**Hand-over after the customer visit: servo for 1/5-scale buggies**

The customer makes radio-control components and assembles them on its own line. It wants a large-scale RC servo to sell as a spare for 1/5-scale petrol buggies, where it works the steering, or the throttle and brake. Owners wear out or strip the servo they have. They want one that drops into the car and whose gears they can change with a screwdriver.

Volume is 20,000 a year. The line has hand presses, screwdrivers and soldering irons. The customer will pay for tooling once if that lowers the piece price. The aim is 15 euros a servo, parts and labour.

**Performance at 6 V**
- 2.95 N m at stall, for about a second
- 1 N m held steadily, in air up to 40 °C
- 60 degrees in 0.2 s without load
- 180 degrees of travel
- Free play at the shaft of 1 degree at most
- The shortest horn is 25 mm, and its rod pulls the shaft sideways at full stall.

**The car, which is fixed**
- The chassis plate has an opening 30.5 mm wide, its ends on a 61 mm circle. A notch for the lead, 10 mm wide, reaches 35 mm from the middle.
- Four M3 threads on 64 x 20 mm, with 4.7 mm eyelets and standard washers. The servo drops in from above and rests on the plate.
- The shaft stands on the long centre line, 14.4 mm from the middle, toward the notch.
- Room is 46 mm below the plate's top face and 21 mm above it.
- Horns have the 8 mm, 17-tooth servo spline and an M3 screw.
- The lead is 300 mm long, with the usual three-way receiver plug and a servo pulse every 20 ms. The plug bears 3.5 A steadily and 5 A for seconds.

**Other needs**
- 160 g at most
- Mud, splashed water and spilt fuel, but no dipping

The designer's answer:

## A narrow window between torque and speed

The torque and speed ratings pull against each other, so I start there. A stock brushed can motor, 24 mm across and 24 mm long, runs at 15,300 rpm on 6 V and stalls at 17.3 mN m and 5 A. Lead, fuse and bridge add about 0.1 ohm to its 1.2 ohm, which leaves 6 / 1.3 = 4.6 A and 15.9 mN m. I expect four spur meshes on plain pins to pass about 64%. The torque then needs at least 2.95 / (0.0159 x 0.64) = 290:1. The speed is 50 rpm at the shaft, and with 3% lost to drag it allows at most 15,300 x 0.97 / 50 = 297:1. I take 297:1, knowing that there is almost no slack either way.

A brushless motor would widen the window, but it needs a three-phase bridge and a dearer controller. At 15 euros a servo the brushed motor wins. A longer can would help too, but one of 30 mm would push the lid to 47 mm below the plate, where 46 mm is allowed.

Three gear stages would need about 6.7:1 each. On a 12-tooth pinion of module 0.6 that means an 80-tooth wheel, 48 mm across, and the case is only 25.6 mm wide inside. So there are four stages: 12:70 at module 0.3, 11:43 twice at module 0.5, and 12:40 at module 0.6. The output wheel measures 24.8 mm over its teeth and clears the side walls by about 0.3 mm.

## Two axes that almost coincide

The motor stands upright at one end, with the position sensor under the output at the other. The first and third gears turn one above the other on a centre pin. The second gear belongs on an outer pin 13.5 mm from it, but that lies only 1.2 mm from the motor's axis, where the motor pinion is in the way. Moving the pin sideways doesn't help, because the second wheel has only 1.7 mm to spare before it meets the wall.

I therefore put a hood over the pinion, open toward the first wheel, and stand the outer pin on it. The second gear gets a tall hollow hub that covers the hood.

## The side pull on the shaft

At stall a 25 mm horn pulls with 2.95 / 0.025 = 118 N. Two ball bearings above the output wheel would be the simple arrangement, but the second one adds 4 mm and puts the spline's tip 22.9 mm above the plate, over the 21 mm limit. So the lower bearing sits in a short hub of the wheel and runs on a hollow boss of the case, with the sensor's shaft inside. The bearings' middles are 13 mm apart.

With the pull at the very tip of the spline, the upper bearing takes 118 x 22.6 / 13 = 205 N. The last mesh presses with 2.95 / 0.012 / cos 20° = 262 N, of which 75 N goes to the upper bearing. That makes 280 N at most, against a static rating of 570 N for an 8 x 16 x 4 bearing. The shaft has 0.2 mm of end float, so the case screws can't clamp the balls.

Friction aside, the two meshes of the third gear push the centre pin with 246 + 82 = 328 N across the case and 60 N along it, together 333 N. Its upper end takes 200 N of that. Bare in plastic it would press with 200 / (3 x 3) = 22 MPa. Brass bushes of 5.5 x 3 mm, less their chamfers, bring that down to just under 14 MPa. The outer pin is loaded far less and stands straight in the plastic.

## Where steel is needed

Tooth force over face and module shows where the load is. The first mesh has 8.8 / (2.5 x 0.3) = 12 N/mm², and the last has 246 / (6 x 0.6) = 68 N/mm². That points to acetal for the first wheel, on a bronze pinion. The second, third and output gears are 42CrMo4.

On the third gear the pinion runs right up to the wheel's face, so a hob has no room to run out. Cutting pinion and wheel apart and pressing them together adds a joint that must carry 1 N m. Metal injection moulding gives each gear in one piece, and 20,000 a year pays for the tools. Bores and bearing fits are finished afterwards. The last two meshes have 0.04 mm of backlash, because play there counts most at the horn.

## A case that follows the hole in the car

A square-ended opening of the same length would leave no plate beside the M3 threads, so the car's has curved ends, and my case repeats them. With 0.6 degrees of mould draft it is widest at the lid seam, 29.7 mm, and clears the opening by 0.4 mm a side.

The case has three parts in PA6-GF30, injection moulded. Gears go in from above, motor and board from below, and a deck parts them. Aluminium would carry heat away better, but its density is twice as high. The three parts weigh about 36 g in plastic, and doubling that breaks the 160 g limit. Four 2.2 x 45 mm screws run from the lid through the body and bite 6.6 mm into the cover. The ears belong to the cover, with open slots, and are cored underneath.

The stops are two blocks in the cover, 5 degrees beyond each end of travel, which meet a lug on the output wheel. At stall the lug takes 2.95 / 0.0095 = 310 N. It moves at the level of the third wheel, so it keeps to the shaft-end side.

## Sensing, current and heat

A potentiometer reads the output directly. A sprung acetal fork in the shaft grips its flats without play and slides along them, so that end float hardly pushes on the wiper. The motor's tags are soldered straight into the board, which saves two wires. Three short wires rise to the potentiometer, and the lead leaves through a rubber grommet squeezed between body and lid.

Reversing at full speed could draw (6 + 6) / 1.3 = 9 A, too much for the plug. The controller therefore brakes first, which keeps the current to 4.6 A, and folds it back after a second. Moving against 1 N m takes 5.3 mN m at the motor, or 1.5 A. Holding takes 1 A at most, as friction helps. A thermistor on the can reduces the drive when it gets hot.

## Building and opening it

Pinions, bushes, bearings and fork are pressed in on the bench, each bearing by its outer ring. Potentiometer, motor with a heat pad stuck to each side, board and grommet go into the body. The centre pin is pushed in by hand, and then come the first gear, the second, the output gear and the third. Cover and lid, each with its gasket, and four screws close it. For service the same four screws free the cover, and the gears lift out, the third one first.

## Check against the brief

- **Stall torque:** 0.0159 x 297 x 0.64 = 3.0 N m against 2.95. To be tested, since the 64% is an estimate.
- **Speed:** missed from rest. The shaft reaches 300 degrees a second by calculation, with no margin, which is to be tested. At that speed 60 degrees take the full 0.2 s, so a move from rest misses the target by the time the motor needs to run up. That time has to be worked out from the rotor's inertia. Will the customer time it in full swing, or pay for a brushless motor?
- **Travel:** met, 180 degrees between stops at ±95.
- **Steady 1 N m:** to be tested. With only air round the can I estimate a 60 K rise in the winding, enough for the thermistor to cut the torque at 40 °C. The closed plastic case is the price of low mass. Two heat-conducting pads, 1.4 g together, therefore fill the 1 mm gap between the can and the side walls and bring the rise down. How far has to be worked out and then tested, and the thermistor may still cut the torque.
- **Free play:** about 0.7 degrees estimated, to be tested.
- **Worn and stripped teeth:** not shown. Root stress, fatigue and wear have to be worked out for each mesh, with knocks from the car's wheels and with the acetal warm, and then tried in an endurance run.
- **Side pull:** to be tested. The bearings have room, with 280 N against 570 N, but the lower one stands on a plastic boss that bends with about 21 MPa and softens when warm.
- **Room and mounting:** met, 41.3 of the 46 mm below the plate and 18.9 of the 21 mm above. The grommet reaches 34.1 mm in the 35 mm notch, and its soft tip has to bend as the lead passes through.
- **Horn screw, lead and plug:** met as drawn. The 4.6 A peak is within the plug's 5 A, and the steady 1.7 A within its 3.5 A. The yellow core takes the servo pulse to a timer input of the controller, to be tried with a receiver.
- **Spline:** to be tested with the customer's horns, as its mould draft narrows it by 0.1 mm toward the tip.
- **Mass:** estimated at 138 to 151 g, to be weighed.
- **Mud, water and fuel:** to be tested. An O-ring seals the shaft. Seams that only overlap would let petrol seep in, and it can catch fire at the motor's brushes, so a gasket of fuel-resistant NBR lies in each seam. It is 0.5 mm thick, squeezed to 0.4 mm, and an eye round each screw closes off the screw holes. The lid's gasket is open at the lead, where its ends press on the grommet.
- **Assembly and gear change:** a screwdriver is enough to change the four gears that lift out, if the spares come with their pressed-in parts. It isn't enough for the motor pinion, which is pressed onto the shaft of a motor soldered to the board. Will the customer sell that pinion as one spare with motor, board, sensor and lead? The line also needs a crimping tool for the plug's contacts and a programmer for the controller, and the customer has to be asked whether it will buy them. The screws cut their own threads in plastic, which will wear if the case is opened often. How many openings they stand has to be found by trial, and if they are too few the cover needs threaded inserts, with machine screws to suit.
- **Price:** not costed. Parts and labour have to be added up against the 15 euros before release. The brushed motor, moulded case and one-piece moulded gears serve it.

Two more weak spots remain. The bearing and pin seats in the case stay as moulded, so their cores must be lapped to hold 0.03 mm. And the servo can't always close a throttle, where a runaway petrol car can injure someone. If it only stopped when the pulses cease, the throttle would stay open, so the controller drives to a stored position, throttle closed and brake on. The owner stores it from the transmitter with the engine off. As delivered none is stored, and the servo then only ends its move and shorts the motor, so the instructions have it set on a throttle before the engine first starts. The car still needs its own fail-safe, and the instructions say so: it must cut the ignition, by itself when the battery dies or the radio link is lost, as some receivers then repeat their last pulse, and from the transmitter when a lead breaks or the servo fails.

The model below has nothing yet to make up for the motor's run-up, and it can't be released until the customer has answered on speed.

design.py (build123d, millimetres) builds the pieces and their assembly, and ends with product, the parts list, where each made piece names the folder of its shop programs. Its other words: bodies: what moves as one, the first standing still; joins: how the copies of a body hold; joints: a tree, each at 0 in the pose drawn; flexible: thin and springy; couples: gears, screws, belts and cables; cables: drawn only; order: each copy with the way it comes from, and how far; show: about six seconds of the product at work; stands: false if it is held, hung or bolted down; mounted: what a wall, door or bench holds; yearly: how many are made in a year; spec: the ratings, loads, sizes and flows of such a product; drives: what moves each axis; tools: tool points with their payload. Part 1 of 2:

FILE: design.py
"""Large RC servo for 1/5-scale cars: 2.95 N m and, in full swing, 60 degrees in 0.2 s at 6 V, 180 degrees of travel."""

import math
from collections import namedtuple

from build123d import *


# Case: two flats on a circle. Heights count from the underside of the lid.
CASE_L, CASE_W, CORNER_R = 59.5, 29, 2
LID_TOP, SEAM, TOP = 3.5, 36.7, 53
EDGE_R, SEAM_BREAK = 0.3, 0.2
DRAFT = 0.6
WALL, FLOOR, RIB, FLOOR_R = 1.7, 1.5, 1.2, 0.5
LAP, LAP_INSET, LAP_PLAY = 1, 0.8, 0.1  # lips that locate the case parts on each other
GASKET_T, GASKET_GAP = 0.5, 0.4  # a gasket lies on each lip, and the seam outside it sets the squeeze
FLARE = (SEAM - LID_TOP) * math.tan(math.radians(DRAFT))

# Ears for M3 screws on 64 x 20, with the car's 4.7 eyelets and ISO 7089 washers, which clear the cover by 0.3.
# The chassis opening follows the case: 30.5 wide, its ends on a circle of 61, with a notch 10 wide out to x = 35 for the grommet.
# The servo drops straight into it, and 1.5 of plate is left beside each thread
EARS_L, EAR_LOW, EAR_TOP = 72, 41.3, 45.7
MOUNT_X, MOUNT_Y, MOUNT_D, MOUNT_SLOT = 64, 20, 4.8, 3.5
EAR_POCKET_X, EAR_POCKET = 32.7, (3.2, 11.5, 2.4)

# Top of the gear cover
SLOPE_X, SLOPE = -16.5, 25
BEVEL_W, BEVEL_H = 3, 4.2
PAD_X, PAD_L, PAD_W, PAD_TOP = -13, 16.6, 27.6, 53.5
LABEL_RIM, LABEL_DEPTH = 0.6, 0.15
DIMPLE_D, DIMPLE_DEPTH, PIP_D, PIP_H = 2.6, 0.7, 1, 0.5
OUTPUT_X, BOSS_D, BOSS_TOP, BOSS_BLEND, SHAFT_MOUTH = 14.4, 17.8, 54.8, 0.5, 9.1

# Case screws ST2.2 x 45
SCREW_X, SCREW_Y, SCREW_D, SCREW_L, SCREW_HEAD = 24, 11.6, 2.2, 45, (4.2, 1.8)
SCREW_SEAT, HEAD_BORE, SCREW_CLEAR, COLUMN_BORE, SCREW_PILOT = 1.9, 4.5, 2.4, 2.9, 1.8
POST_R, COLUMN_R, LID_PAD_R = 2.2, 2.4, 3.2
PILOT_START, PILOT_END = 40.3, 47.6
SCREWS = [(sx * SCREW_X, sy * SCREW_Y) for sx in (-1, 1) for sy in (-1, 1)]

# Four spur stages, 297:1
# The backlash comes off each tooth. With the play of pins and bearings it leaves 0.7 degrees at the output,
# and no mesh binds until its centres close by 0.07; damp swells the case and opens them.
Stage = namedtuple("Stage", "module pinion wheel face backlash")
FIRST, SECOND = Stage(0.3, 12, 70, 2.5, 0.04), Stage(0.5, 11, 43, 2, 0.04)
THIRD, FINAL = Stage(0.5, 11, 43, 3.2, 0.02), Stage(0.6, 12, 40, 6, 0.02)
PRESSURE_ANGLE = 20
SHIFT, ROOT_R = 0.35, 0.3  # in modules; pinions are shifted out and wheels in
FIRST_OPENING = 0.03  # added to the first centre distance, for the acetal wheel to swell
FIRST_Z, SECOND_Z, FINAL_Z, THIRD_Z = 32.5, 35.5, 38.3, 44.8  # undersides of the wheels
CENTRE_X = OUTPUT_X - FINAL.module * (FINAL.pinion + FINAL.wheel) / 2
OUTER_X = CENTRE_X - SECOND.module * (SECOND.pinion + SECOND.wheel) / 2
MOTOR_X = CENTRE_X - FIRST.module * (FIRST.pinion + FIRST.wheel) / 2 - FIRST_OPENING

# Fits. The seats in the case stay as moulded, from cores lapped to hold them within 0.03
PRESS, LIGHT_PRESS, MOULDED_PRESS = 0.03, 0.06, 0.08
SLIP_FIT, PIN_PLAY, SPIGOT_PLAY, SEAT_PLAY = 0.01, 0.02, 0.03, 0.05
OUTER_PIN_PLAY = 0.03  # this bore is too small to grind, and the quench closes it by up to 0.01
COLLAR, END_FLOAT, LEAD_IN = 0.2, 0.1, 0.3  # a collar at each end of a gear takes its thrust

# The teeth of the bronze first pinion run on as a turned-down stub, pressed into the toothed hole of its acetal wheel
FIRST_PINION_L, STUB_L, STUB_D, STUB_MINOR_D, COLLAR_D = 2.6, 2, 6.2, 5.2, 4.2
MOTOR_PINION_Z, MOTOR_PINION_L = 32.1, 3.1

# The second and third wheels are each one hardened piece with their pinions
BELL_D, BELL_BORE, BELL_WEB, BELL_TOP = 14, 11.4, 1.8, 44.3  # the tall hub of the second wheel covers the hood
THIRD_PINION_L = 6.8
TRAIN_TOP = THIRD_Z + THIRD.face

# Hardened pins ISO 8734. The centre pin carries 333 N at stall, on two brass bushes that spread it to 14 MPa in the plastic;
# the outer pin carries 76 N, straight in the hood and the cover. Both are pushed in by hand; blind holes trap them, and the gears trap the bushes
CENTRE_PIN_D, CENTRE_PIN_L, OUTER_PIN_D, OUTER_PIN_Z, OUTER_PIN_L = 3, 22, 2, 37.4, 14
BUSH_D, BUSH_L, BUSH_BREAK, BUSH_BOSS_D = 5.5, 3, 0.15, 8.5
PIN_BOSS_D, PIN_HEADROOM = 5.5, 0.3
DECK_BOSS_Z = FIRST_Z + FIRST.face - STUB_L - COLLAR - END_FLOAT
COVER_BOSS_Z = TRAIN_TOP + COLLAR + 2 * END_FLOAT
CENTRE_PIN_Z = DECK_BOSS_Z - BUSH_L

# A lug on the output wheel meets two blocks in the cover, each with a round seat for it
TRAVEL, OVERRUN = 90, 5  # the stops lie OVERRUN beyond the controller's range
STOP_R, LUG_D, LUG_H = 9.5, 2.8, 3.7
STOP_L, STOP_Y, STOP_Z, STOP_SEAT_D, STOP_CORE_D = 5.2, 8.4, 44.9, 3.1, 1.6  # the upper bearing goes in between the blocks

# Output: 8 mm 17-tooth servo spline with an M3 horn screw; the spline has the mould's draft
SPLINE_D, SPLINE_ROOT, SPLINE_TEETH, SPLINE_LOW, SPLINE_TOP = 7.96, 6.8, 17, 54.5, 60.2
SPLINE_LAND, SPLINE_FOOT, SPLINE_BREAK = 0.6, 0.95, 0.5
HORN_SCREW, HORN_MOUTH, HORN_THREAD, HORN_DRILL, HORN_HOLE = 3, 3.1, 7, 2.5, 9  # depths
SHOULDER_D, RELIEF_D, RELIEF = 8.7, 13.8, 0.2
HUB_D, HUB_H = 18.6, 2.7  # sets the lower bearing below the mesh, so that both bearings share its load
SHAFT_FLOAT = 0.2  # under the upper bearing, so that the case screws never clamp the balls

# Ball bearings 618/8, static rating 570 N: twice the 280 N of a stall on a 25 mm horn
# Each is pressed home on the bench by its outer ring, the lower into the wheel and the upper into the cover, and its inner ring slips on
BEARING_BORE, BEARING_D, BEARING_W, INNER_RING_D = 8, 16, 4, 10.5
WHEEL_SEAT, JOURNAL_D = BEARING_D - 0.01, BEARING_BORE - SLIP_FIT  # N6 and g5
COVER_SEAT, SPIGOT_D, SPIGOT_FOOT_D = BEARING_D - LIGHT_PRESS, BEARING_BORE - SPIGOT_PLAY, 9.2
LOWER_BEARING_Z, UPPER_BEARING_Z = FINAL_Z - HUB_H, COVER_BOSS_Z + SHAFT_FLOAT

# The O-ring runs on the ground journal, squeezed 17% in a gland between the upper bearing and a lip of the cover
ORING_BORE, ORING_CORD, GLAND_D, GLAND_W, LIP_BORE = 8, 1, 9.65, 1.4, 8.3
GLAND_Z = UPPER_BEARING_Z + BEARING_W

# The drive insert is a fork. Its jaws are bent JAW_NIP by the potentiometer's blade and press it with 4.6 N:
# they turn it with 10 N mm and no play, and slide along it with 2 N
INSERT_W, INSERT_T, INSERT_HEAD, INSERT_ROOM = 4.8, 3, 3.6, (5.6, 3.4)
JAW_L, JAW_T, JAW_PAD, JAW_NIP = 5, 1.2, (0.5, 1), 0.1
INSERT_Z = LOWER_BEARING_Z + BEARING_W + RELIEF

# Deck of the middle body
DECK_LOW, DECK_TOP, SEAT_Z = 30.5, 32, 29
HOOD_D, HOOD_BORE, HOOD_ROOF, HOOD_TOP, WHEEL_ROOM = 7.6, 5.2, 35.6, 40.9, 0.5
CRADLE_H, CRADLE_W, CRADLE_PLAY = 4, 13, 0.1

# Brushed can motor, held by two M2 screws in its face; a peg in its vent lets it in one way round only
MOTOR_D, MOTOR_L, MOTOR_SHAFT, MOTOR_BOSS_D, MOTOR_BOSS = 24, 24, 2, 6.2, 1.6
NOSE_ROOM = 0.3  # over the motor's nose, which only centres it; the screws draw its face onto the seat
ARMATURE_D, ARMATURE_L, COMMUTATOR_D, MOTOR_FACE = 16.5, 14, 5, 2.8
MOTOR_SCREW_D, MOTOR_SCREW_L, MOTOR_SCREW_HEAD, MOTOR_SCREW_CLEAR, MOTOR_THREAD = 2, 5, (4, 1.6), 2.2, 2.6
MOTOR_SCREW_Y, VENT_X, VENT_D, PEG_D, PEG_L = 8.5, -7.5, 2, 1.9, 1.2
MOTOR_SCREWS = [(MOTOR_X, side * MOTOR_SCREW_Y) for side in (-1, 1)]
TAG_Y, TAG = 8, (1.5, 0.4, 2.4)

# Soft pads that lead heat from the can to the side walls; squeezed to half their thickness, they grow longer and wider.
# The can and the wall hold them between them, and the board and the rib of the motor's seat stop their ends
HEAT_PAD, HEAT_PAD_SPREAD, HEAT_PAD_Z = (22, 6, 2), 2, -24.2  # the lower end, from the motor's face

# Potentiometer, and two washer-head screws that clamp opposite edges of it on the ribs of its seat
POT_W, POT_H, POT_BUSH_D, POT_BUSH, POT_SHAFT, POT_PLAY = 13, 5, 5.5, 2.5, 3, 0.1
BLADE_T, BLADE_Z, BLADE_L = 2, 39, 3.5  # the end of its shaft, with two flats
POT_TAG_X, POT_TAG, POT_PROUD = 5, (0.4, 1, 3), 0.3  # it stands proud of its pocket, for the screws' heads to clamp it
POT_SCREW_Y, POT_SCREW_D, POT_SCREW_L, POT_SCREW_WASHER, POT_PILOT = 9, 2.2, 5, (7, 0.6), 1.8
POT_SCREWS = [(OUTPUT_X, side * POT_SCREW_Y) for side in (-1, 1)]

# Control board
BOARD_L, BOARD_W, BOARD_T, NOTCH_X, NOTCH_Y, NOTCH_R = 53, 25, 1, 21, 8.5, 1
PITCH, TAG_HOLE, WIRE_HOLE = 2.54, 1.8, 1
LEDGES_X, LEDGE_Y = (-2, 18), 11.7
LEAD_PADS = [(18, k * PITCH) for k in (-1, 0, 1)]  # ground, supply, signal
POT_PADS = [(16 + k * PITCH, -9.6) for k in (-1, 0, 1)]  # ground, wiper, 4 V
MOTOR_PADS = [(MOTOR_X, TAG_Y), (MOTOR_X, -TAG_Y)]

# Lead and grommet
WIRE_D, POT_WIRE_D = 1.5, 0.9
NECK_W, NECK_H, FLANGE, SLEEVE_L, SLEEVE_TIP = 7, 5, 0.9, 4, (6.4, 3.4)
NECK_SQUEEZE, LEAD_GRIP = (0.4, 0.6), 0.2  # the lid squeezes the neck in its notch, and the rubber grips the lead
LEAD_Z = LID_TOP + NECK_H / 2
CLEARANCE = 1.6

# JR plug: three ways at 2.54 mm for 0.64 mm square pins
PLUG, PLUG_WAY, PLUG_MOUTH, CONTACT = (14, 7.9, 2.7), (13.2, 1.8, 1.7), 1, (12, 1.7, 1.6)
PLUG_AT, PLUG_HEADING, PLUG_TILT, PLUG_ROLL = (13, -21.4, 1.9), 215, 25, 12

ON_BASE = (Align.CENTER, Align.CENTER, Align.MIN)


def level(z):
    return Plane.XY.offset(z)


def case_plan(z, inset=0, post_r=0):
    """The outline of the case at height z, drawn in by inset, less the corner posts."""
    with BuildSketch(level(z)) as plan:
        Circle(CASE_L / 2 - inset)
        Rectangle(2 * CASE_L, CASE_W - 2 * inset, mode=Mode.INTERSECT)
        if post_r:
            with Locations(*SCREWS):
                Circle(post_r, mode=Mode.SUBTRACT)
        fillet([v for v in plan.vertices() if abs(v.Y) > 1], 1 if post_r else CORNER_R - inset)
    return plan.sketch


def drafted(plan, height, end_r=0):
    """A prism that narrows by the draft angle as it leaves its plan; end_r rounds its far edge."""
    with BuildPart() as prism:
        extrude(plan, height)
        draft(prism.faces().filter_by(Plane.XY, reverse=True), Plane(plan.face().center(), z_dir=(0, 0, height)), DRAFT)
        if end_r:
            fillet(edges_at(prism, plan.face().center().Z + height), end_r)
    return prism.part


def discs(z, diameter, *places):
    with BuildSketch(level(z)) as plan:
        with Locations(*(places or [(0, 0)])):
            Circle(diameter / 2)
    return plan.sketch


def half_section(points, x=0):
    """A profile of (radius, height) to revolve about the upright axis at x."""
    with BuildSketch(Plane.XZ.shift_origin((x, 0, 0))) as profile:
        with BuildLine():
            Polyline(*points, close=True)
        make_face()
    return profile.sketch


def upright(x):
    return Axis((x, 0, 0), (0, 0, 1))


def pin_seat(x, diameter, mouth, floor, lead_in=LEAD_IN):
    """A blind hole with a lead-in, into which a gear pin or its bush is pushed."""
    r = diameter / 2
    return half_section([(0, floor), (r, floor), (r, mouth + math.copysign(lead_in, floor - mouth)), (r + lead_in, mouth), (0, mouth)], x)


def edges_at(part, z):
    """The outer edges of the flat face at height z."""
    return part.faces().filter_by(Plane.XY).filter_by_position(Axis.Z, z - 0.01, z + 0.01).sort_by(SortBy.AREA)[-1].outer_wire().edges()


def tip_diameter(module, count, shift):
    return module * (count + 2 + 2 * shift)


def gear_plan(z, module, count, shift, backlash, tip_d=None, root_d=None):
    """Involute teeth, one of them on +X."""
    angle = math.radians(PRESSURE_ANGLE)
    base = module * count / 2 * math.cos(angle)
    tip = (tip_d or tip_diameter(module, count, shift)) / 2
    root = (root_d or module * (count - 2.5 + 2 * shift)) / 2

    def flank(radius, side):
        roll = math.acos(min(base / radius, 1))
        half = (math.pi / 2 + 2 * shift * math.tan(angle) - backlash / module) / count + math.tan(angle) - angle - math.tan(roll) + roll
        return radius * math.cos(half), side * radius * math.sin(half)

    foot = max(base, root - 0.05)
    with BuildSketch() as tooth:
        with BuildLine():
            for side in (1, -1):
                ThreePointArc(flank(foot, side), flank((foot + tip) / 2, side), flank(tip, side))
            ThreePointArc(flank(tip, 1), (tip, 0), flank(tip, -1))
            Polyline(flank(foot, 1), flank(root - 0.3, 1), flank(root - 0.3, -1), flank(foot, -1))
        make_face()
    with BuildSketch(level(z)) as plan:
        Circle(root)
        with PolarLocations(0, count):
            add(tooth.sketch)
        if not root_d:
            fillet([v for v in plan.vertices() if math.hypot(v.X, v.Y) < root + 0.001], ROOT_R * module)
    return plan.sketch


def wheel_plan(z, stage):
    return gear_plan(z, stage.module, stage.wheel, -SHIFT, stage.backlash)


def pinion_plan(z, stage):
    """A tooth gap lies on +X."""
    return gear_plan(z, stage.module, stage.pinion, SHIFT, stage.backlash).rotate(Axis.Z, 180 / stage.pinion)


def gear_housing(plan, height, inset):
    """The raised part of the cover: a slope at the motor end and a conical bevel at the shaft end."""
    top, end = TOP - inset, CASE_L / 2
    knee = SLOPE_X + inset * math.tan(math.radians(SLOPE / 2))
    bevel = end - BEVEL_W - inset * math.tan(math.atan2(BEVEL_H, BEVEL_W) / 2)
    with BuildPart() as housing:
        add(drafted(plan, height))
        split(bisect_by=Plane((knee, 0, top), z_dir=Vector(0, 0, 1).rotate(Axis.Y, -SLOPE)), keep=Keep.BOTTOM)
        cone = half_section([(bevel - BEVEL_W, top + BEVEL_H), (bevel + 2 * BEVEL_W, top - 2 * BEVEL_H), (bevel + 2 * BEVEL_W, top + BEVEL_H)])
        revolve(cone.rotate(Axis.Z, -90), Axis.Z, 180, mode=Mode.SUBTRACT)
    return housing.part


def make_gear_cover():
    roof = TOP - WALL
    label_x = PAD_X + PAD_L / 2 - LABEL_RIM
    stop = Vector(STOP_R, 0).rotate(Axis.Z, TRAVEL + OVERRUN)
    stop_x = OUTPUT_X + stop.X + (STOP_SEAT_D - LUG_D) / 2
    with BuildPart() as ears:
        # Four open slots; the undersides are cored
        with BuildSketch(level(EAR_LOW)) as plan:
            Rectangle(EARS_L, CASE_W)
            with GridLocations(MOUNT_X, MOUNT_Y, 2, 2):
                Circle(MOUNT_D / 2, mode=Mode.SUBTRACT)
            with GridLocations(EARS_L, MOUNT_Y, 2, 2):
                Rectangle(EARS_L - MOUNT_X, MOUNT_SLOT, mode=Mode.SUBTRACT)
            fillet([v for v in plan.vertices() if abs(v.X) > MOUNT_X / 2], 0.4)
        extrude(amount=EAR_TOP - EAR_LOW)
        draft(ears.faces().filter_by(Plane.XY, reverse=True), level(EAR_LOW), DRAFT)
        fillet(edges_at(ears, EAR_TOP), SEAM_BREAK)
        with BuildSketch(level(EAR_LOW)):
            with GridLocations(2 * EAR_POCKET_X, 0, 2, 1):
                RectangleRounded(*EAR_POCKET[:2], 0.8)
        extrude(amount=EAR_POCKET[2], taper=3, mode=Mode.SUBTRACT)

    with BuildPart() as stops:
        # Two blocks that hang from the roof
        with BuildSketch(level(STOP_Z)):
            with Locations((stop_x - STOP_L / 2, 0)):
                Rectangle(STOP_L, CASE_W - WALL)
                Rectangle(STOP_L, 2 * STOP_Y, mode=Mode.SUBTRACT)
        extrude(amount=roof + 0.5 - STOP_Z, taper=-DRAFT)
        for side in (-1, 1):
            extrude(discs(STOP_Z, STOP_SEAT_D, (stop_x, side * stop.Y)), roof + 0.5 - STOP_Z, taper=DRAFT, mode=Mode.SUBTRACT)

    with BuildPart() as cover:
        add(gear_housing(case_plan(EAR_LOW), TOP - EAR_LOW, 0))
        fillet([e for e in cover.edges() if e.bounding_box().min.Z > EAR_TOP], EDGE_R)
        add(drafted(case_plan(EAR_LOW), SEAM - EAR_LOW))
        chamfer(edges_at(cover, SEAM), SEAM_BREAK)
        add(ears.part)

        # Label pad with its recess, the dimple with a pip in it, and the shaft boss
        with BuildSketch(level(EAR_TOP)):
            with Locations((PAD_X, 0)):
                RectangleRounded(PAD_L, PAD_W, 0.4)
        extrude(amount=PAD_TOP - EAR_TOP, taper=DRAFT)
        fillet(edges_at(cover, PAD_TOP), SEAM_BREAK)
        with BuildSketch(level(PAD_TOP)):
            with Locations((PAD_X, 0)):
                Rectangle(PAD_L - 2 * LABEL_RIM, PAD_W - 2 * LABEL_RIM)
        extrude(amount=-LABEL_DEPTH, taper=20, mode=Mode.SUBTRACT)
        extrude(discs(PAD_TOP, DIMPLE_D, (label_x, 0)), -DIMPLE_DEPTH, taper=20, mode=Mode.SUBTRACT)
        extrude(discs(PAD_TOP - DIMPLE_DEPTH, PIP_D, (label_x, 0)), PIP_H, taper=20)
        extrude(discs(TOP, BOSS_D, (OUTPUT_X, 0)), BOSS_TOP - TOP, taper=3)
        fillet(cover.edges().filter_by(GeomType.CIRCLE).filter_by(lambda e: abs(e.radius - BOSS_D / 2) < 0.001), BOSS_BLEND)
        fillet(edges_at(cover, BOSS_TOP), EDGE_R)

        # Gear room, rebate and screw holes
        add(gear_housing(case_plan(SEAM, WALL, POST_R), roof - SEAM, WALL), mode=Mode.SUBTRACT)
        with BuildSketch(level(EAR_TOP)):
            with Locations((PAD_X, 0)):
                RectangleRounded(PAD_L - 2 * WALL, PAD_W - 2 * WALL, 0.8)
        extrude(amount=PAD_TOP - LABEL_DEPTH - WALL - EAR_TOP, taper=DRAFT, mode=Mode.SUBTRACT)
        extrude(case_plan(SEAM, LAP_INSET), LAP, mode=Mode.SUBTRACT)
        for x, y in SCREWS:
            extrude(discs(SEAM + LAP, SCREW_CLEAR + 0.1, (x, y)), PILOT_START - SEAM - LAP, taper=DRAFT, mode=Mode.SUBTRACT)
            extrude(discs(PILOT_START, SCREW_PILOT, (x, y)), PILOT_END - PILOT_START, mode=Mode.SUBTRACT)

        # Bosses for the outer pin, the centre pin's bush and the bearing, with a rib along them
        for x, d in ((OUTER_X, PIN_BOSS_D), (CENTRE_X, BUSH_BOSS_D)):
            extrude(discs(COVER_BOSS_Z, d, (x, 0)), roof + 0.7 - COVER_BOSS_Z, taper=-DRAFT)
        extrude(discs(UPPER_BEARING_Z, BEARING_D + 2 * FLOOR, (OUTPUT_X, 0)), roof + 0.5 - UPPER_BEARING_Z, taper=-DRAFT)
        with BuildSketch(level(UPPER_BEARING_Z + LEAD_IN)):
            with Locations((OUTER_X, 0)):
                Rectangle(OUTPUT_X - OUTER_X, RIB, align=(Align.MIN, Align.CENTER))
        extrude(amount=roof + 0.6 - UPPER_BEARING_Z - LEAD_IN, taper=-DRAFT)
        revolve(pin_seat(OUTER_X, OUTER_PIN_D + SEAT_PLAY, COVER_BOSS_Z, OUTER_PIN_Z + OUTER_PIN_L + PIN_HEADROOM), upright(OUTER_X), mode=Mode.SUBTRACT)
        revolve(pin_seat(CENTRE_X, BUSH_D - LIGHT_PRESS, COVER_BOSS_Z, COVER_BOSS_Z + BUSH_L, BUSH_BREAK), upright(CENTRE_X), mode=Mode.SUBTRACT)
        extrude(discs(COVER_BOSS_Z, CENTRE_PIN_D + 2 * LEAD_IN, (CENTRE_X, 0)), CENTRE_PIN_Z + CENTRE_PIN_L + PIN_HEADROOM - COVER_BOSS_Z, mode=Mode.SUBTRACT)

        # Stop blocks, cored
        add(stops.part)
        for side in (-1, 1):
            core = (stop_x - 0.6 * STOP_L, side * (CASE_W / 2 - WALL - STOP_CORE_D))
            extrude(discs(STOP_Z, STOP_CORE_D, core), 3 * STOP_CORE_D, taper=DRAFT, mode=Mode.SUBTRACT)

        # Bearing seat, whose shoulder touches the outer ring only, and the gland with its lip
        r, relief, gland, lip, mouth = COVER_SEAT / 2, RELIEF_D / 2, GLAND_D / 2, LIP_BORE / 2, SHAFT_MOUTH / 2
        seat = [(0, UPPER_BEARING_Z), (r + LEAD_IN, UPPER_BEARING_Z), (r, UPPER_BEARING_Z + LEAD_IN), (r, GLAND_Z), (relief, GLAND_Z),
                (relief, GLAND_Z + RELIEF), (gland + RELIEF, GLAND_Z + RELIEF), (gland, GLAND_Z + 2 * RELIEF), (gland, GLAND_Z + GLAND_W),
                (lip, GLAND_Z + GLAND_W), (lip, BOSS_TOP - mouth + lip), (mouth, BOSS_TOP), (0, BOSS_TOP)]
        revolve(half_section(seat, OUTPUT_X), upright(OUTPUT_X), mode=Mode.SUBTRACT)
    return cover.part


def grommet_notch(z, height):
    """The way for the grommet's neck through the end wall."""
    with BuildPart() as notch:
        with BuildSketch(level(z)):
            with Locations((CASE_L / 2, 0)):
                Rectangle(4 * WALL, NECK_W)
        extrude(amount=height, taper=DRAFT)
    return notch.part


def pinion_room():
    """The seat for the motor's nose, and the room for its pinion under the hood."""
    r, nose, step = HOOD_BORE / 2, (MOTOR_BOSS_D + SEAT_PLAY) / 2, SEAT_Z + MOTOR_BOSS + NOSE_ROOM
    return half_section([(0, SEAT_Z), (nose + LEAD_IN, SEAT_Z), (nose, SEAT_Z + LEAD_IN), (nose, step), (r + 0.05, step), (r, HOOD_ROOF), (0, HOOD_ROOF)], MOTOR_X)


def make_middle_body():
    rebate = LID_TOP + LAP
    pot_low, pocket = SEAT_Z - POT_H + POT_PROUD, POT_W + 2 * POT_PLAY
    cradle_r = MOTOR_D / 2 + CRADLE_PLAY
    with BuildPart() as hood:
        # Covers the motor pinion, is open toward the first wheel and carries the outer pin
        extrude(discs(DECK_TOP, HOOD_D, (MOTOR_X, 0)), OUTER_PIN_Z - DECK_TOP, taper=DRAFT)
        extrude(discs(DECK_TOP, PIN_BOSS_D, (OUTER_X, 0)), HOOD_TOP - DECK_TOP, taper=DRAFT)
        wheel_room = tip_diameter(FIRST.module, FIRST.wheel, -SHIFT) + 2 * WHEEL_ROOM
        extrude(discs(DECK_TOP, wheel_room, (CENTRE_X, 0)), HOOD_TOP - DECK_TOP, taper=-DRAFT, mode=Mode.SUBTRACT)

    with BuildPart() as cradle:
        # Two curved walls that guide the motor's can onto its seat
        low, lean = SEAT_Z - CRADLE_H, CRADLE_H * math.tan(math.radians(DRAFT))
        wall = [(cradle_r - lean / 4, DECK_LOW), (cradle_r + lean, low + LEAD_IN), (cradle_r + lean + LEAD_IN, low), (cradle_r + RIB + lean, low), (cradle_r + RIB + 2.25 * lean, DECK_LOW)]
        revolve(half_section(wall, MOTOR_X), upright(MOTOR_X))
        with BuildSketch(level(low)):
            Rectangle(CASE_L, CRADLE_W)
        extrude(amount=DECK_LOW - low, taper=-DRAFT, mode=Mode.INTERSECT)

    with BuildPart() as body:
        extrude(case_plan(LID_TOP, -FLARE), SEAM - LID_TOP, taper=DRAFT)
        chamfer(edges_at(body, LID_TOP) + edges_at(body, SEAM), SEAM_BREAK)

        # Lip, gear well, motor room and rebate
        extrude(case_plan(SEAM, LAP_INSET + LAP_PLAY), LAP - GASKET_GAP)
        add(drafted(case_plan(SEAM + LAP, WALL, POST_R), DECK_TOP - SEAM - LAP, FLOOR_R), mode=Mode.SUBTRACT)
        add(drafted(case_plan(LID_TOP, WALL - FLARE, COLUMN_R), DECK_LOW - LID_TOP, FLOOR_R), mode=Mode.SUBTRACT)
        extrude(case_plan(LID_TOP, LAP_INSET - FLARE), LAP, mode=Mode.SUBTRACT)
        add(grommet_notch(LID_TOP, NECK_H), mode=Mode.SUBTRACT)
        for place in SCREWS:
            extrude(discs(rebate, COLUMN_BORE, place), (SEAM - LID_TOP) / 2, taper=DRAFT, mode=Mode.SUBTRACT)
            extrude(discs(SEAM + LAP, COLUMN_BORE - 0.2, place), -(SEAM - LID_TOP) / 2, taper=DRAFT, mode=Mode.SUBTRACT)

        # Ribs that hold the board down
        with BuildSketch(level(rebate)):
            with Locations(*[(x, 0) for x in LEDGES_X]):
                Rectangle(RIB - 0.3, CASE_W - 2 * WALL + 1)
                Rectangle(RIB, 2 * LEDGE_Y, mode=Mode.SUBTRACT)
        extrude(amount=DECK_LOW + 0.2 - rebate, taper=-DRAFT)

        # Motor seat with its screw bosses and peg, and the cradle
        extrude(discs(SEAT_Z, MOTOR_BOSS_D + 2 * WALL, (MOTOR_X, 0)), DECK_LOW - SEAT_Z, taper=-DRAFT)
        with BuildSketch(level(SEAT_Z)):
            with Locations((MOTOR_X, 0)):
                Rectangle(RIB, CASE_W - WALL)
                Rectangle(2 * cradle_r + RIB, RIB)
        extrude(amount=DECK_LOW - SEAT_Z, taper=-DRAFT)
        for place in MOTOR_SCREWS:
            extrude(discs(SEAT_Z, MOTOR_SCREW_CLEAR + 2 * RIB, place), DECK_LOW - SEAT_Z, taper=-DRAFT)
            extrude(discs(SEAT_Z, MOTOR_SCREW_CLEAR, place), DECK_TOP - SEAT_Z, mode=Mode.SUBTRACT)
        extrude(discs(DECK_LOW, PEG_D, (MOTOR_X + VENT_X, 0)), SEAT_Z - PEG_L - DECK_LOW, taper=DRAFT)
        chamfer(edges_at(body, SEAT_Z - PEG_L), LEAD_IN)
        add(cradle.part)
        add(hood.part)
        revolve(pinion_room(), upright(MOTOR_X), mode=Mode.SUBTRACT)

        # Potentiometer pocket and screw bosses; the ribs of its seat run on to the side walls and the centre pin
        with BuildSketch(level(pot_low)):
            with Locations((OUTPUT_X, 0)):
                RectangleRounded(pocket + 2 * RIB, pocket + 2 * RIB, RIB)
            with Locations(*POT_SCREWS):
                Circle(PIN_BOSS_D / 2)
        extrude(amount=DECK_LOW - pot_low, taper=-DRAFT)
        with BuildSketch(level(pot_low)):
            with Locations((OUTPUT_X, 0)):
                RectangleRounded(pocket, pocket, 0.6)
        extrude(amount=DECK_LOW - pot_low, taper=DRAFT, mode=Mode.SUBTRACT)
        with BuildSketch(level(SEAT_Z)):
            with Locations((OUTPUT_X, 0)):
                Rectangle(RIB, CASE_W - WALL)
            with Locations((CENTRE_X, 0)):
                Rectangle(OUTPUT_X + (pocket + RIB) / 2 - CENTRE_X, RIB, align=(Align.MIN, Align.CENTER))
        extrude(amount=DECK_LOW - SEAT_Z, taper=-DRAFT)
        extrude(discs(pot_low, POT_PILOT, *POT_SCREWS), POT_SCREW_L + 0.6, mode=Mode.SUBTRACT)

        # Seats for the centre pin's bush and the outer pin
        extrude(discs(SEAT_Z, BUSH_BOSS_D, (CENTRE_X, 0)), DECK_LOW - SEAT_Z, taper=-DRAFT)
        extrude(discs(DECK_TOP, BUSH_BOSS_D, (CENTRE_X, 0)), DECK_BOSS_Z - DECK_TOP)
        revolve(pin_seat(CENTRE_X, BUSH_D - LIGHT_PRESS, DECK_BOSS_Z, CENTRE_PIN_Z, BUSH_BREAK), upright(CENTRE_X), mode=Mode.SUBTRACT)
        revolve(pin_seat(OUTER_X, OUTER_PIN_D + SPIGOT_PLAY, HOOD_TOP, OUTER_PIN_Z), upright(OUTER_X), mode=Mode.SUBTRACT)

        # Boss for the lower bearing, with the potentiometer's bush and shaft inside it
        r, bush, shaft = SPIGOT_D / 2, (POT_BUSH_D + SEAT_PLAY) / 2, POT_SHAFT / 2 + 0.6
        top, bush_top = LOWER_BEARING_Z + BEARING_W, SEAT_Z + POT_BUSH + 0.2
        extrude(discs(SEAT_Z, POT_BUSH_D + 2 * WALL, (OUTPUT_X, 0)), DECK_LOW - SEAT_Z, taper=-DRAFT)
        boss = [(0, DECK_TOP), (SPIGOT_FOOT_D / 2, DECK_TOP), (SPIGOT_FOOT_D / 2 - 0.05, LOWER_BEARING_Z), (r, LOWER_BEARING_Z), (r, top - LEAD_IN), (r - LEAD_IN, top), (0, top)]
        revolve(half_section(boss, OUTPUT_X), upright(OUTPUT_X))
        way = [(0, SEAT_Z), (bush + LEAD_IN, SEAT_Z), (bush, SEAT_Z + LEAD_IN), (bush, bush_top), (shaft + 0.15, bush_top), (shaft, top), (0, top)]
        revolve(half_section(way, OUTPUT_X), upright(OUTPUT_X), mode=Mode.SUBTRACT)
    return body.part


def make_bottom_lid():
    with BuildPart() as lid:
        add(drafted(case_plan(LID_TOP, -FLARE), -LID_TOP))
        fillet(edges_at(lid, 0), EDGE_R)
        chamfer(edges_at(lid, LID_TOP), SEAM_BREAK)

        # Lip, tray, board ledges and screw seats
        extrude(case_plan(LID_TOP, LAP_INSET + LAP_PLAY - FLARE), LAP - GASKET_GAP)
        extrude(case_plan(LID_TOP, WALL - FLARE, COLUMN_R), LAP, mode=Mode.SUBTRACT)
        add(drafted(case_plan(LID_TOP, WALL - FLARE, LID_PAD_R), FLOOR - LID_TOP, FLOOR_R), mode=Mode.SUBTRACT)
        add(grommet_notch(LID_TOP, NECK_H), mode=Mode.SUBTRACT)
        with BuildSketch(level(LID_TOP)):
            with Locations(*[(x, 0) for x in LEDGES_X]):
                Rectangle(RIB, CASE_W - WALL)
                Rectangle(RIB, 2 * LEDGE_Y, mode=Mode.SUBTRACT)
        extrude(amount=FLOOR - LID_TOP, taper=-DRAFT)
        for place in SCREWS:
            extrude(discs(0, HEAD_BORE, place), SCREW_SEAT, taper=DRAFT, mode=Mode.SUBTRACT)
            extrude(discs(0, SCREW_CLEAR, place), LID_TOP + LAP, mode=Mode.SUBTRACT)
    return lid.part


def lip_gasket(z, flare, post_r):
    """A flat ring as wide as its lip, with an eye round each case screw, drawn before it is squeezed."""
    with BuildPart() as gasket:
        extrude(case_plan(z, LAP_INSET + LAP_PLAY - flare), GASKET_T)
        extrude(case_plan(z, WALL - flare, post_r), GASKET_T, mode=Mode.SUBTRACT)
        extrude(discs(z, SCREW_CLEAR, *SCREWS), GASKET_T, mode=Mode.SUBTRACT)
    return gasket.part


def make_cover_gasket():
    return lip_gasket(SEAM + LAP - GASKET_GAP, 0, POST_R)


def make_lid_gasket():
    """Open at the lead, where its ends press on the grommet's neck."""
    with BuildPart() as gasket:
        add(lip_gasket(LID_TOP + LAP - GASKET_T, FLARE, COLUMN_R))
        add(grommet_notch(LID_TOP, NECK_H), mode=Mode.SUBTRACT)
    return gasket.part


def spline_plan(z):
    root, tip = SPLINE_ROOT / 2, SPLINE_D / 2
    with BuildSketch(level(z)) as plan:
        Circle(root)
        with PolarLocations(0, SPLINE_TEETH):
            Polygon((root - 0.1, -SPLINE_FOOT / 2), (tip, -SPLINE_LAND / 2), (tip, SPLINE_LAND / 2), (root - 0.1, SPLINE_FOOT / 2), align=None)
    return plan.sketch


# Heights on the output gear, from the underside of its wheel
JOURNAL_LOW, JOURNAL_TOP, OUTPUT_L = UPPER_BEARING_Z - SHAFT_FLOAT - FINAL_Z, SPLINE_LOW - FINAL_Z, SPLINE_TOP - FINAL_Z
SEAT_FLOOR, SOCKET_LOW = BEARING_W - HUB_H, INSERT_Z - FINAL_Z


def output_blank():
    """The output gear without the hole for the horn screw."""
    hub, seat, shoulder, journal, tip = HUB_D / 2, WHEEL_SEAT / 2, SHOULDER_D / 2, JOURNAL_D / 2, SPLINE_D / 2
    with BuildPart() as gear:
        extrude(wheel_plan(0, FINAL), FINAL.face)
        extrude(discs(0, HUB_D), -HUB_H, taper=DRAFT)
        revolve(half_section([(0, FINAL.face), (shoulder, FINAL.face), (shoulder - 0.05, JOURNAL_LOW), (journal, JOURNAL_LOW),
                              (journal, JOURNAL_TOP - LEAD_IN), (journal - LEAD_IN, JOURNAL_TOP), (0, JOURNAL_TOP)]), Axis.Z)
        extrude(spline_plan(JOURNAL_TOP - LEAD_IN), OUTPUT_L - JOURNAL_TOP + LEAD_IN, taper=DRAFT)
        revolve(half_section([(tip - 2 * SPLINE_BREAK, OUTPUT_L + SPLINE_BREAK), (tip + SPLINE_BREAK, OUTPUT_L - 2 * SPLINE_BREAK), (tip + SPLINE_BREAK, OUTPUT_L + SPLINE_BREAK)]), Axis.Z, mode=Mode.SUBTRACT)
        extrude(discs(FINAL.face, LUG_D, (STOP_R, 0)), LUG_H, taper=DRAFT)

        # Seat of the lower bearing, room for the jaws of the drive insert and socket for its head
        revolve(half_section([(0, -HUB_H), (seat + LEAD_IN, -HUB_H), (seat, LEAD_IN - HUB_H), (seat, SEAT_FLOOR), (RELIEF_D / 2, SEAT_FLOOR),
                              (RELIEF_D / 2, SOCKET_LOW), (0, SOCKET_LOW)]), Axis.Z, mode=Mode.SUBTRACT)
        with BuildSketch(level(SOCKET_LOW)):
            RectangleRounded(*INSERT_ROOM, LEAD_IN)
        extrude(amount=JAW_L, taper=DRAFT, mode=Mode.SUBTRACT)
        with BuildSketch(level(SOCKET_LOW + JAW_L)):
            Rectangle(INSERT_W - MOULDED_PRESS, INSERT_T - MOULDED_PRESS)
        extrude(amount=INSERT_HEAD, mode=Mode.SUBTRACT)
    return gear.part


def make_output_gear():
    r, mouth = HORN_SCREW / 2, HORN_MOUTH / 2
    point = HORN_DRILL / 2 / math.tan(math.radians(59))
    with BuildPart() as gear:
        add(output_blank())
        revolve(half_section([(0, OUTPUT_L), (mouth, OUTPUT_L), (r, OUTPUT_L - mouth + r), (r, OUTPUT_L - HORN_THREAD), (HORN_DRILL / 2, OUTPUT_L - HORN_THREAD),
                              (HORN_DRILL / 2, OUTPUT_L - HORN_HOLE), (0, OUTPUT_L - HORN_HOLE - point)]), Axis.Z, mode=Mode.SUBTRACT)
    return gear.part


def make_drive_insert():
    """Drawn as moulded, lying flat, with the tips of its jaws at y = 0"""
    outside, inside, grip, top = INSERT_W / 2, INSERT_W / 2 - JAW_T, BLADE_T / 2 - JAW_NIP, JAW_L + INSERT_HEAD
    with BuildPart() as insert:
        with BuildSketch():
            with BuildLine():
                Polyline((0, JAW_L), (inside - LEAD_IN, JAW_L), (inside, JAW_L - LEAD_IN), (inside, sum(JAW_PAD)), (grip, JAW_PAD[1]), (grip, JAW_PAD[0]),
                         (grip + JAW_PAD[0], 0), (outside, 0), (outside, top - LEAD_IN), (outside - LEAD_IN, top), (0, top))
                mirror(about=Plane.YZ)
            make_face()
            with Locations((0, JAW_L + INSERT_HEAD / 2)):
                RectangleRounded(INSERT_W - 2 * JAW_T, INSERT_HEAD - 2 * JAW_T, LEAD_IN, mode=Mode.SUBTRACT)
        extrude(amount=INSERT_T / 2, both=True)
        chamfer(insert.edges().filter_by(Axis.X).group_by(Axis.Y)[-1], LEAD_IN)
    return insert.part


def make_motor_pinion():
    with BuildPart() as pinion:
        extrude(gear_plan(0, FIRST.module, FIRST.pinion, SHIFT, FIRST.backlash), MOTOR_PINION_L)
        Hole(MOTOR_SHAFT / 2)
    return pinion.part


def make_first_pinion():
    """Teeth from z = 0 up, then the stub."""
    top, r = FIRST_PINION_L + STUB_L, STUB_D / 2
    with BuildPart() as pinion:
        extrude(gear_plan(0, SECOND.module, SECOND.pinion, SHIFT, SECOND.backlash), top)
        revolve(half_section([(r, FIRST_PINION_L), (2 * r, FIRST_PINION_L), (2 * r, top), (r - LEAD_IN, top), (r, top - LEAD_IN)]), Axis.Z, mode=Mode.SUBTRACT)
        extrude(discs(-COLLAR, COLLAR_D), top + 2 * COLLAR)
        Hole((CENTRE_PIN_D + PIN_PLAY) / 2)
    return pinion.part


def make_first_wheel():
    """Its rim hangs down round the boss of the centre pin."""
    r = (STUB_D + LEAD_IN) / 2
    with BuildPart() as wheel:
        extrude(wheel_plan(0, FIRST), FIRST.face)
        extrude(discs(0, BUSH_BOSS_D + 2 * WHEEL_ROOM), FIRST.face - STUB_L, taper=20, mode=Mode.SUBTRACT)
        hole = gear_plan(0, SECOND.module, SECOND.pinion, SHIFT, 0, STUB_D - MOULDED_PRESS, STUB_MINOR_D)
        extrude(hole.rotate(Axis.Z, 180 / SECOND.pinion), FIRST.face, mode=Mode.SUBTRACT)
        revolve(half_section([(0, FIRST.face), (r, FIRST.face), (0, FIRST.face - r)]), Axis.Z, mode=Mode.SUBTRACT)
    return wheel.part


# Heights on the second wheel, from its underside
BELL_H, SECOND_HUB_LOW, SECOND_L = BELL_TOP - SECOND_Z, HOOD_TOP + END_FLOAT - SECOND_Z, TRAIN_TOP - SECOND_Z


def second_blank():
    """Wheel, tall hub and pinion, without the bore."""
    with BuildPart() as gear:
        extrude(wheel_plan(0, SECOND), SECOND.face)
        extrude(discs(0, BELL_D), BELL_H, taper=DRAFT)
        fillet(edges_at(gear, BELL_H), FLOOR_R)
        add(drafted(discs(0, BELL_BORE), BELL_H - BELL_WEB, FLOOR_R), mode=Mode.SUBTRACT)
        extrude(discs(BELL_H - BELL_WEB, COLLAR_D), SECOND_HUB_LOW - BELL_H + BELL_WEB, taper=DRAFT)
        extrude(pinion_plan(BELL_H, THIRD), SECOND_L - BELL_H)
        extrude(discs(SECOND_L, COLLAR_D), COLLAR)
    return gear.part


def third_blank():
    """Wheel and pinion, without the bore; the wheel's outer face is at z = 0, and the pinion points up."""
    with BuildPart() as gear:
        extrude(wheel_plan(0, THIRD), THIRD.face)
        extrude(pinion_plan(THIRD.face, FINAL).rotate(Axis.Z, 180), THIRD_PINION_L)
        extrude(discs(-COLLAR, COLLAR_D), THIRD.face + THIRD_PINION_L + 2 * COLLAR)
    return gear.part


def make_second_wheel():
    with BuildPart() as gear:
        add(second_blank())
        Hole((OUTER_PIN_D + OUTER_PIN_PLAY) / 2)
    return gear.part


def make_third_wheel():
    with BuildPart() as gear:
        add(third_blank())
        Hole((CENTRE_PIN_D + PIN_PLAY) / 2)
    return gear.part


def make_pin_bush():
    """The chamfered end leads into its seat."""
    with BuildPart() as bush:
        extrude(discs(0, BUSH_D), BUSH_L)
        Hole((CENTRE_PIN_D + SLIP_FIT) / 2)
        chamfer(bush.edges().filter_by(GeomType.CIRCLE).group_by(Axis.Z)[-1], BUSH_BREAK)
    return bush.part


def board_plan():
    with BuildSketch() as plan:
        Rectangle(BOARD_L, 2 * NOTCH_Y)
        Rectangle(2 * NOTCH_X, BOARD_W)
        fillet(plan.vertices(), NOTCH_R)
        with Locations((MOTOR_X, 0)):
            Circle(MOTOR_BOSS_D / 2 + 0.4, mode=Mode.SUBTRACT)
    return plan.sketch


def make_control_board():
    with BuildPart() as board:
        extrude(board_plan(), BOARD_T)
        with Locations(*MOTOR_PADS):
            Hole(TAG_HOLE / 2)
        with Locations(*LEAD_PADS, *POT_PADS):
            Hole(WIRE_HOLE / 2)
    return board.part


# The grommet lies along X, with its origin on the inner face of the end wall
GROMMET_X = CASE_L / 2 + FLARE - WALL - 0.4
NECK_L = WALL + 0.4
LEAD_WAY = (3 * WIRE_D - LEAD_GRIP, WIRE_D - LEAD_GRIP)


def make_grommet():
    with BuildPart() as grommet:
        with BuildSketch(Plane.YZ):
            RectangleRounded(NECK_W + NECK_SQUEEZE[0], NECK_H + NECK_SQUEEZE[1], 0.5)
        extrude(amount=NECK_L)
        with BuildSketch(Plane.YZ):
            RectangleRounded(NECK_W + 2 * FLANGE, NECK_H + 2 * FLANGE, FLANGE)
        extrude(amount=-FLANGE)
        with BuildSketch(Plane.YZ.offset(NECK_L)):
            RectangleRounded(NECK_W + 2 * FLANGE, NECK_H + 2 * FLANGE, FLANGE)
        extrude(amount=FLANGE)
        with BuildSketch(Plane.YZ.offset(NECK_L + FLANGE)):
            RectangleRounded(NECK_W, NECK_H, FLANGE)
        with BuildSketch(Plane.YZ.offset(NECK_L + SLEEVE_L)):
            RectangleRounded(*SLEEVE_TIP, FLANGE)
        loft()
        with BuildSketch(Plane.YZ):
            SlotOverall(*LEAD_WAY)
        extrude(amount=NECK_L + SLEEVE_L, both=True, mode=Mode.SUBTRACT)
    return grommet.part


def make_motor():
    """Can, magnets, brush cap and tags; the front face is at z = 0."""
    with BuildPart() as motor:
        extrude(discs(0, MOTOR_D), -MOTOR_L)
        fillet(edges_at(motor, 0), 1)
        extrude(discs(MOTOR_BOSS, MOTOR_BOSS_D), -MOTOR_L - 2 * MOTOR_BOSS)
        with Locations(*[(0, y, -MOTOR_L) for _, y in MOTOR_PADS]):
            Box(*TAG, align=(Align.CENTER, Align.CENTER, Align.MAX))
        extrude(discs(-MOTOR_FACE, ARMATURE_D + 1), MOTOR_FACE + 2 - MOTOR_L, mode=Mode.SUBTRACT)
        extrude(discs(-MOTOR_L, MOTOR_SHAFT + PIN_PLAY), MOTOR_L + MOTOR_BOSS, mode=Mode.SUBTRACT)
        extrude(discs(0, MOTOR_SCREW_D, *[(0, y) for _, y in MOTOR_SCREWS]), -MOTOR_THREAD, mode=Mode.SUBTRACT)
        extrude(discs(0, VENT_D, (VENT_X, 0)), -MOTOR_FACE, mode=Mode.SUBTRACT)
    return motor.part


def make_motor_rotor():
    top = MOTOR_PINION_Z + MOTOR_PINION_L - SEAT_Z
    with BuildPart() as rotor:
        extrude(discs(top, MOTOR_SHAFT), 0.1 - MOTOR_L - top)
        extrude(discs(top, MOTOR_SHAFT + PRESS), -MOTOR_PINION_L)  # the knurled end, drawn plain
        chamfer(edges_at(rotor, top), 0.2)
        extrude(discs(-MOTOR_FACE - 1, ARMATURE_D), -ARMATURE_L)
        extrude(discs(-MOTOR_FACE - END_FLOAT, COMMUTATOR_D), MOTOR_FACE + 2 * END_FLOAT + 2 - MOTOR_L)
    return rotor.part


def make_heat_pad():
    """Drawn squeezed, from the can out to the drafted side wall at +Y; the motor's front face is at z = 0."""
    length, width = HEAT_PAD[0] + HEAT_PAD_SPREAD, HEAT_PAD[1] + HEAT_PAD_SPREAD
    low, top, inside = HEAT_PAD_Z, HEAT_PAD_Z + length, MOTOR_D / 2 - 1
    wall = [(CASE_W / 2 - WALL + (SEAM - SEAT_Z - z) * math.tan(math.radians(DRAFT)), z) for z in (low, top)]
    with BuildPart() as pad:
        with BuildSketch(Plane.YZ):
            with BuildLine():
                Polyline((inside, low), *wall, (inside, top), close=True)
            make_face()
        extrude(amount=width / 2, both=True)
        extrude(discs(low, MOTOR_D), length, mode=Mode.SUBTRACT)
    return pad.part


def make_potentiometer():
    """The face that bears on the deck is at z = 0."""
    with BuildPart() as pot:
        with BuildSketch():
            RectangleRounded(POT_W, POT_W, 1)
        extrude(amount=-POT_H)
        extrude(discs(0, POT_BUSH_D), POT_BUSH)
        with Locations(*[(POT_TAG_X, k * PITCH, -POT_H) for k in (-1, 0, 1)]):
            Box(*POT_TAG, align=(Align.CENTER, Align.CENTER, Align.MAX))
        extrude(discs(-2, POT_SHAFT + PIN_PLAY), 2 + POT_BUSH, mode=Mode.SUBTRACT)
        extrude(discs(-2, POT_W - 3), -1.6, mode=Mode.SUBTRACT)
    return pot.part


def make_pot_shaft():
    blade_low = BLADE_Z - SEAT_Z
    with BuildPart() as shaft:
        extrude(discs(-2.05, POT_W - 4), -1.5)
        extrude(discs(-2.05, POT_SHAFT), blade_low + 2.05)
        with BuildSketch(level(blade_low)):
            Circle(POT_SHAFT / 2)
            Rectangle(BLADE_T, POT_SHAFT, mode=Mode.INTERSECT)
        extrude(amount=BLADE_L)
        chamfer(edges_at(shaft, blade_low + BLADE_L), LEAD_IN)
    return shaft.part


def bearing_ring(bore, outside):
    """The outer ring takes in the balls and their cage"""
    with BuildPart() as ring:
        Cylinder(outside / 2, BEARING_W, align=ON_BASE)
        Hole(bore / 2)
        chamfer(ring.edges().filter_by(GeomType.CIRCLE), 0.15)
    return ring.part


def make_inner_ring():
    return bearing_ring(BEARING_BORE, INNER_RING_D)


def make_outer_ring():
    return bearing_ring(INNER_RING_D + 0.06, BEARING_D)


def make_o_ring():
    with BuildPart() as ring:
        Torus((ORING_BORE + ORING_CORD) / 2, ORING_CORD / 2)
    return ring.part


def make_dowel(diameter, length):
    with BuildPart() as pin:
        Cylinder(diameter / 2, length, align=ON_BASE)
        chamfer(pin.edges().filter_by(GeomType.CIRCLE), diameter / 10)
    return pin.part


def make_tapping_screw(d, length, head):
    r, head_r, head_h = d / 2, head[0] / 2, head[1]
    with BuildPart() as screw:
        revolve(half_section([(0, -length), (0.2 * r, -length), (r, 0.8 * d - length), (r, 0), (head_r, 0), (head_r, 0.55 * head_h), (0.66 * head_r, head_h), (0, head_h)]), Axis.Z)
        with BuildSketch(level(head_h)):
            Rectangle(d, d / 4)
            Rectangle(d / 4, d)
        extrude(amount=-0.6 * head_h, mode=Mode.SUBTRACT)
    return screw.part


def make_motor_screw():
    r, (head_d, head_h) = MOTOR_SCREW_D / 2, MOTOR_SCREW_HEAD
    with BuildPart() as screw:
        revolve(half_section([(0, -MOTOR_SCREW_L), (0.75 * r, -MOTOR_SCREW_L), (r, 0.25 * r - MOTOR_SCREW_L), (r, 0), (head_d / 2, 0),
                              (head_d / 2, 0.45 * head_h), (0.3 * head_d, head_h), (0, head_h)]), Axis.Z)
        with BuildSketch(level(head_h)):
            Rectangle(2 * r, r / 2)
            Rectangle(r / 2, 2 * r)
        extrude(amount=-0.6 * head_h, mode=Mode.SUBTRACT)
    return screw.part


def make_pot_screw():
    with BuildPart() as screw:
        add(make_tapping_screw(POT_SCREW_D, POT_SCREW_L, SCREW_HEAD))
        extrude(discs(0, POT_SCREW_WASHER[0]), POT_SCREW_WASHER[1])
    return screw.part


def make_plug_housing():
    """The wires enter at x = 0, and the pins at the far end."""
    length, width, height = PLUG
    from_rear = (Align.MIN, Align.CENTER, Align.CENTER)
    with BuildPart() as plug:
        Box(*PLUG, align=from_rear)
        chamfer(plug.edges().filter_by(Axis.X).group_by(Axis.Z)[0], 0.6)
        with GridLocations(0, PITCH, 1, 3):
            Box(*PLUG_WAY, align=from_rear, mode=Mode.SUBTRACT)
            Box(length, PLUG_MOUTH, PLUG_MOUTH, align=from_rear, mode=Mode.SUBTRACT)
        chamfer([e for w in plug.faces().sort_by(Axis.X)[-1].inner_wires() for e in w.edges()], LEAD_IN)

        # A window over each contact, with the latch tongue in it
        with BuildSketch(level(height / 2)):
            with Locations(*[(length / 2, k * PITCH) for k in (-1, 0, 1)]):
                Rectangle(6, PLUG_WAY[1])
            with Locations(*[(length / 2 - 1, k * PITCH) for k in (-1, 0, 1)]):
                Rectangle(4, 1.2, mode=Mode.SUBTRACT)
        extrude(amount=-height / 2, mode=Mode.SUBTRACT)
    return plug.part


def make_plug_contact():
    length = CONTACT[0]
    with BuildPart() as contact:
        Box(*CONTACT, align=(Align.MIN, Align.CENTER, Align.CENTER))
        with BuildSketch(Plane.YZ):
            Circle(WIRE_HOLE / 2)
        extrude(amount=length / 3, mode=Mode.SUBTRACT)
        with BuildSketch(Plane.YZ.offset(length)):
            Rectangle(0.64, 0.64)
        extrude(amount=-length / 2, mode=Mode.SUBTRACT)
    return contact.part


def at(x, z, y=0):
    """A point of the case in the product's frame."""
    return (x, y, z + CLEARANCE)


PLUG_PLACE = Location(PLUG_AT, (0, 0, PLUG_HEADING)) * Rot(0, -PLUG_TILT, 0) * Rot(PLUG_ROLL, 0, 0)
CONTACT_X = PLUG_WAY[0] - CONTACT[0]

def lead_wire(k, colour):
    """One core of the flat 300 mm lead, from its board pad through the grommet and round behind the case to its contact."""
    side, floor = k * WIRE_D, WIRE_D / 2 + 0.05
    pad_x, pad_y = LEAD_PADS[k + 1]
    points = [
        [at(pad_x, LID_TOP + BOARD_T, pad_y), (1, 0, 1)],
        [at(GROMMET_X - FLANGE, LEAD_Z, side), (1, 0, 0)],
        [at(GROMMET_X + NECK_L + SLEEVE_L, LEAD_Z, side), (1, 0, 0)],
    ]
    # Place on the floor plan, height and heading of the middle core
    for x, y, z, heading in ((42, 8.5, 7.6, 90), (30, 21, 6.5, 155), (19, 36, 3, 90), (34, 52, floor, 0), (50, 36, floor, -90), (33, 19, floor, 180),
                             (13, 38, floor, 90), (36, 58, floor, 0), (55, 32, 3.5, -84), (56, 15, 6, -96), (52.5, 8, 5.5, -142), (42, 3.5, 3.5, -152),
                             (32, -4.5, floor, -135), (21.5, -15.2, floor, -138)):
        way = Vector(1, 0, 0).rotate(Axis.Z, heading)
        points.append([(x - side * way.Y, y + side * way.X, z), tuple(way)])
    crimp = PLUG_PLACE * Pos(CONTACT_X, k * PITCH, 0)
    points.append([tuple(crimp.position), tuple(crimp.x_axis.direction)])
    return {"d": WIRE_D, "finish": colour, "through": [["case", *p] for p in points]}


def pot_wire(k, colour):
    """From a tag of the potentiometer to its pad, with slack to lift the board out of the case."""
    pad_x, pad_y = POT_PADS[k + 1]
    points = [
        [at(OUTPUT_X + POT_TAG_X, SEAT_Z - POT_H - POT_TAG[2], k * PITCH), (0, 0, -1)],
        [at(OUTPUT_X - 1, 15.5 + k / 2, 4.5 + k * PITCH), (-1, 0.2, -0.1)],
        [at(7.5 - k, 13.5 + 1.5 * k, k - 1), (0, -1, -0.2)],
        [at(pad_x, LID_TOP + BOARD_T, pad_y), (0, 0, -1)],
    ]
    return {"d": POT_WIRE_D, "finish": colour, "through": [["case", *p] for p in points]}


if __name__ == "__main__":
    case_screw, contact = make_tapping_screw(SCREW_D, SCREW_L, SCREW_HEAD), make_plug_contact()
    inner_ring, outer_ring = make_inner_ring(), make_outer_ring()
    motor_screw, pot_screw, pin_bush = make_motor_screw(), make_pot_screw(), make_pin_bush()
    heat_pad = make_heat_pad()
    assembly = Compound(children=[
        Location(at(0, 0)) * make_middle_body(),  # Middle body-1
        Location(at(0, 0)) * make_gear_cover(),  # Gear cover-1
        Location(at(0, 0)) * make_bottom_lid(),  # Bottom lid-1
        Location(at(0, 0)) * make_cover_gasket(),  # Cover gasket-1
        Location(at(0, 0)) * make_lid_gasket(),  # Lid gasket-1
        *[Location(at(x, SCREW_SEAT, y), (180, 0, 0)) * case_screw for x, y in SCREWS],  # Case screw
        Location(at(MOTOR_X, SEAT_Z)) * make_motor(),  # Motor-1
        Location(at(MOTOR_X, SEAT_Z)) * make_motor_rotor(),  # Motor rotor-1
        *[Location(at(MOTOR_X, SEAT_Z), (0, 0, turn)) * heat_pad for turn in (0, 180)],  # Heat pad
        Location(at(MOTOR_X, MOTOR_PINION_Z), (0, 0, 180 / FIRST.pinion)) * make_motor_pinion(),  # Motor pinion-1
        *[Location(at(x, DECK_TOP, y)) * motor_screw for x, y in MOTOR_SCREWS],  # Motor screw
        Location(at(CENTRE_X, DECK_BOSS_Z), (180, 0, 0)) * pin_bush,  # Pin bush-1
        Location(at(CENTRE_X, COVER_BOSS_Z)) * pin_bush,  # Pin bush-2
        Location(at(CENTRE_X, CENTRE_PIN_Z)) * make_dowel(CENTRE_PIN_D, CENTRE_PIN_L),  # Centre pin-1
        Location(at(OUTER_X, OUTER_PIN_Z)) * make_dowel(OUTER_PIN_D, OUTER_PIN_L),  # Outer pin-1
        Location(at(CENTRE_X, FIRST_Z), (0, 0, 180)) * make_first_wheel(),  # First wheel-1
        Location(at(CENTRE_X, FIRST_Z + FIRST.face + FIRST_PINION_L), (180, 0, 180 + 180 / SECOND.pinion)) * make_first_pinion(),  # First pinion-1
        Location(at(OUTER_X, SECOND_Z)) * make_second_wheel(),  # Second wheel-1
        Location(at(CENTRE_X, TRAIN_TOP), (0, 180, 0)) * make_third_wheel(),  # Third wheel-1
        Location(at(OUTPUT_X, FINAL_Z)) * make_output_gear(),  # Output gear-1
        Location(at(OUTPUT_X, INSERT_Z), (90, 0, 0)) * make_drive_insert(),  # Drive insert-1
        *[Location(at(OUTPUT_X, z)) * inner_ring for z in (LOWER_BEARING_Z, UPPER_BEARING_Z)],  # Bearing inner ring
        *[Location(at(OUTPUT_X, z)) * outer_ring for z in (LOWER_BEARING_Z, UPPER_BEARING_Z)],  # Bearing outer ring
        Location(at(OUTPUT_X, GLAND_Z + GLAND_W - ORING_CORD / 2)) * make_o_ring(),  # O-ring-1
        Location(at(OUTPUT_X, SEAT_Z)) * make_potentiometer(),  # Potentiometer-1
        Location(at(OUTPUT_X, SEAT_Z)) * make_pot_shaft(),  # Potentiometer shaft-1
        *[Location(at(x, SEAT_Z - POT_H, y), (180, 0, 0)) * pot_screw for x, y in POT_SCREWS],  # Potentiometer screw
        Location(at(0, LID_TOP)) * make_control_board(),  # Control board-1
        Location(at(GROMMET_X, LEAD_Z)) * make_grommet(),  # Grommet-1
        PLUG_PLACE * make_plug_housing(),  # Plug housing-1
        *[PLUG_PLACE * Pos(CONTACT_X, k * PITCH, 0) * contact for k in (-1, 0, 1)],  # Plug contact
    ])

UP, DOWN = [0, 0, 1], [0, 0, -1]
MOTOR = "brushed DC can motor 24 x 24, 6 V, 15300 rpm, 1.2 ohm, stall 17.3 mN m at 5 A, 2 mm knurled shaft, 2 x M2 on 17"
POT = "servo potentiometer 5 kohm, 13 mm, 270 degrees, 3 mm shaft with two flats"
BEARING = "ball bearing 618/8, 8 x 16 x 4"
HARD_PIN = {"material": "bearing steel 100Cr6", "finish": "steel"}
JR_PLUG = "JR servo plug, 3 ways at 2.54 mm with gold-plated crimp contacts, 3.5 A steady, 5 A for seconds"
STEEL, BRONZE = "alloy steel 42CrMo4", "phosphor bronze"
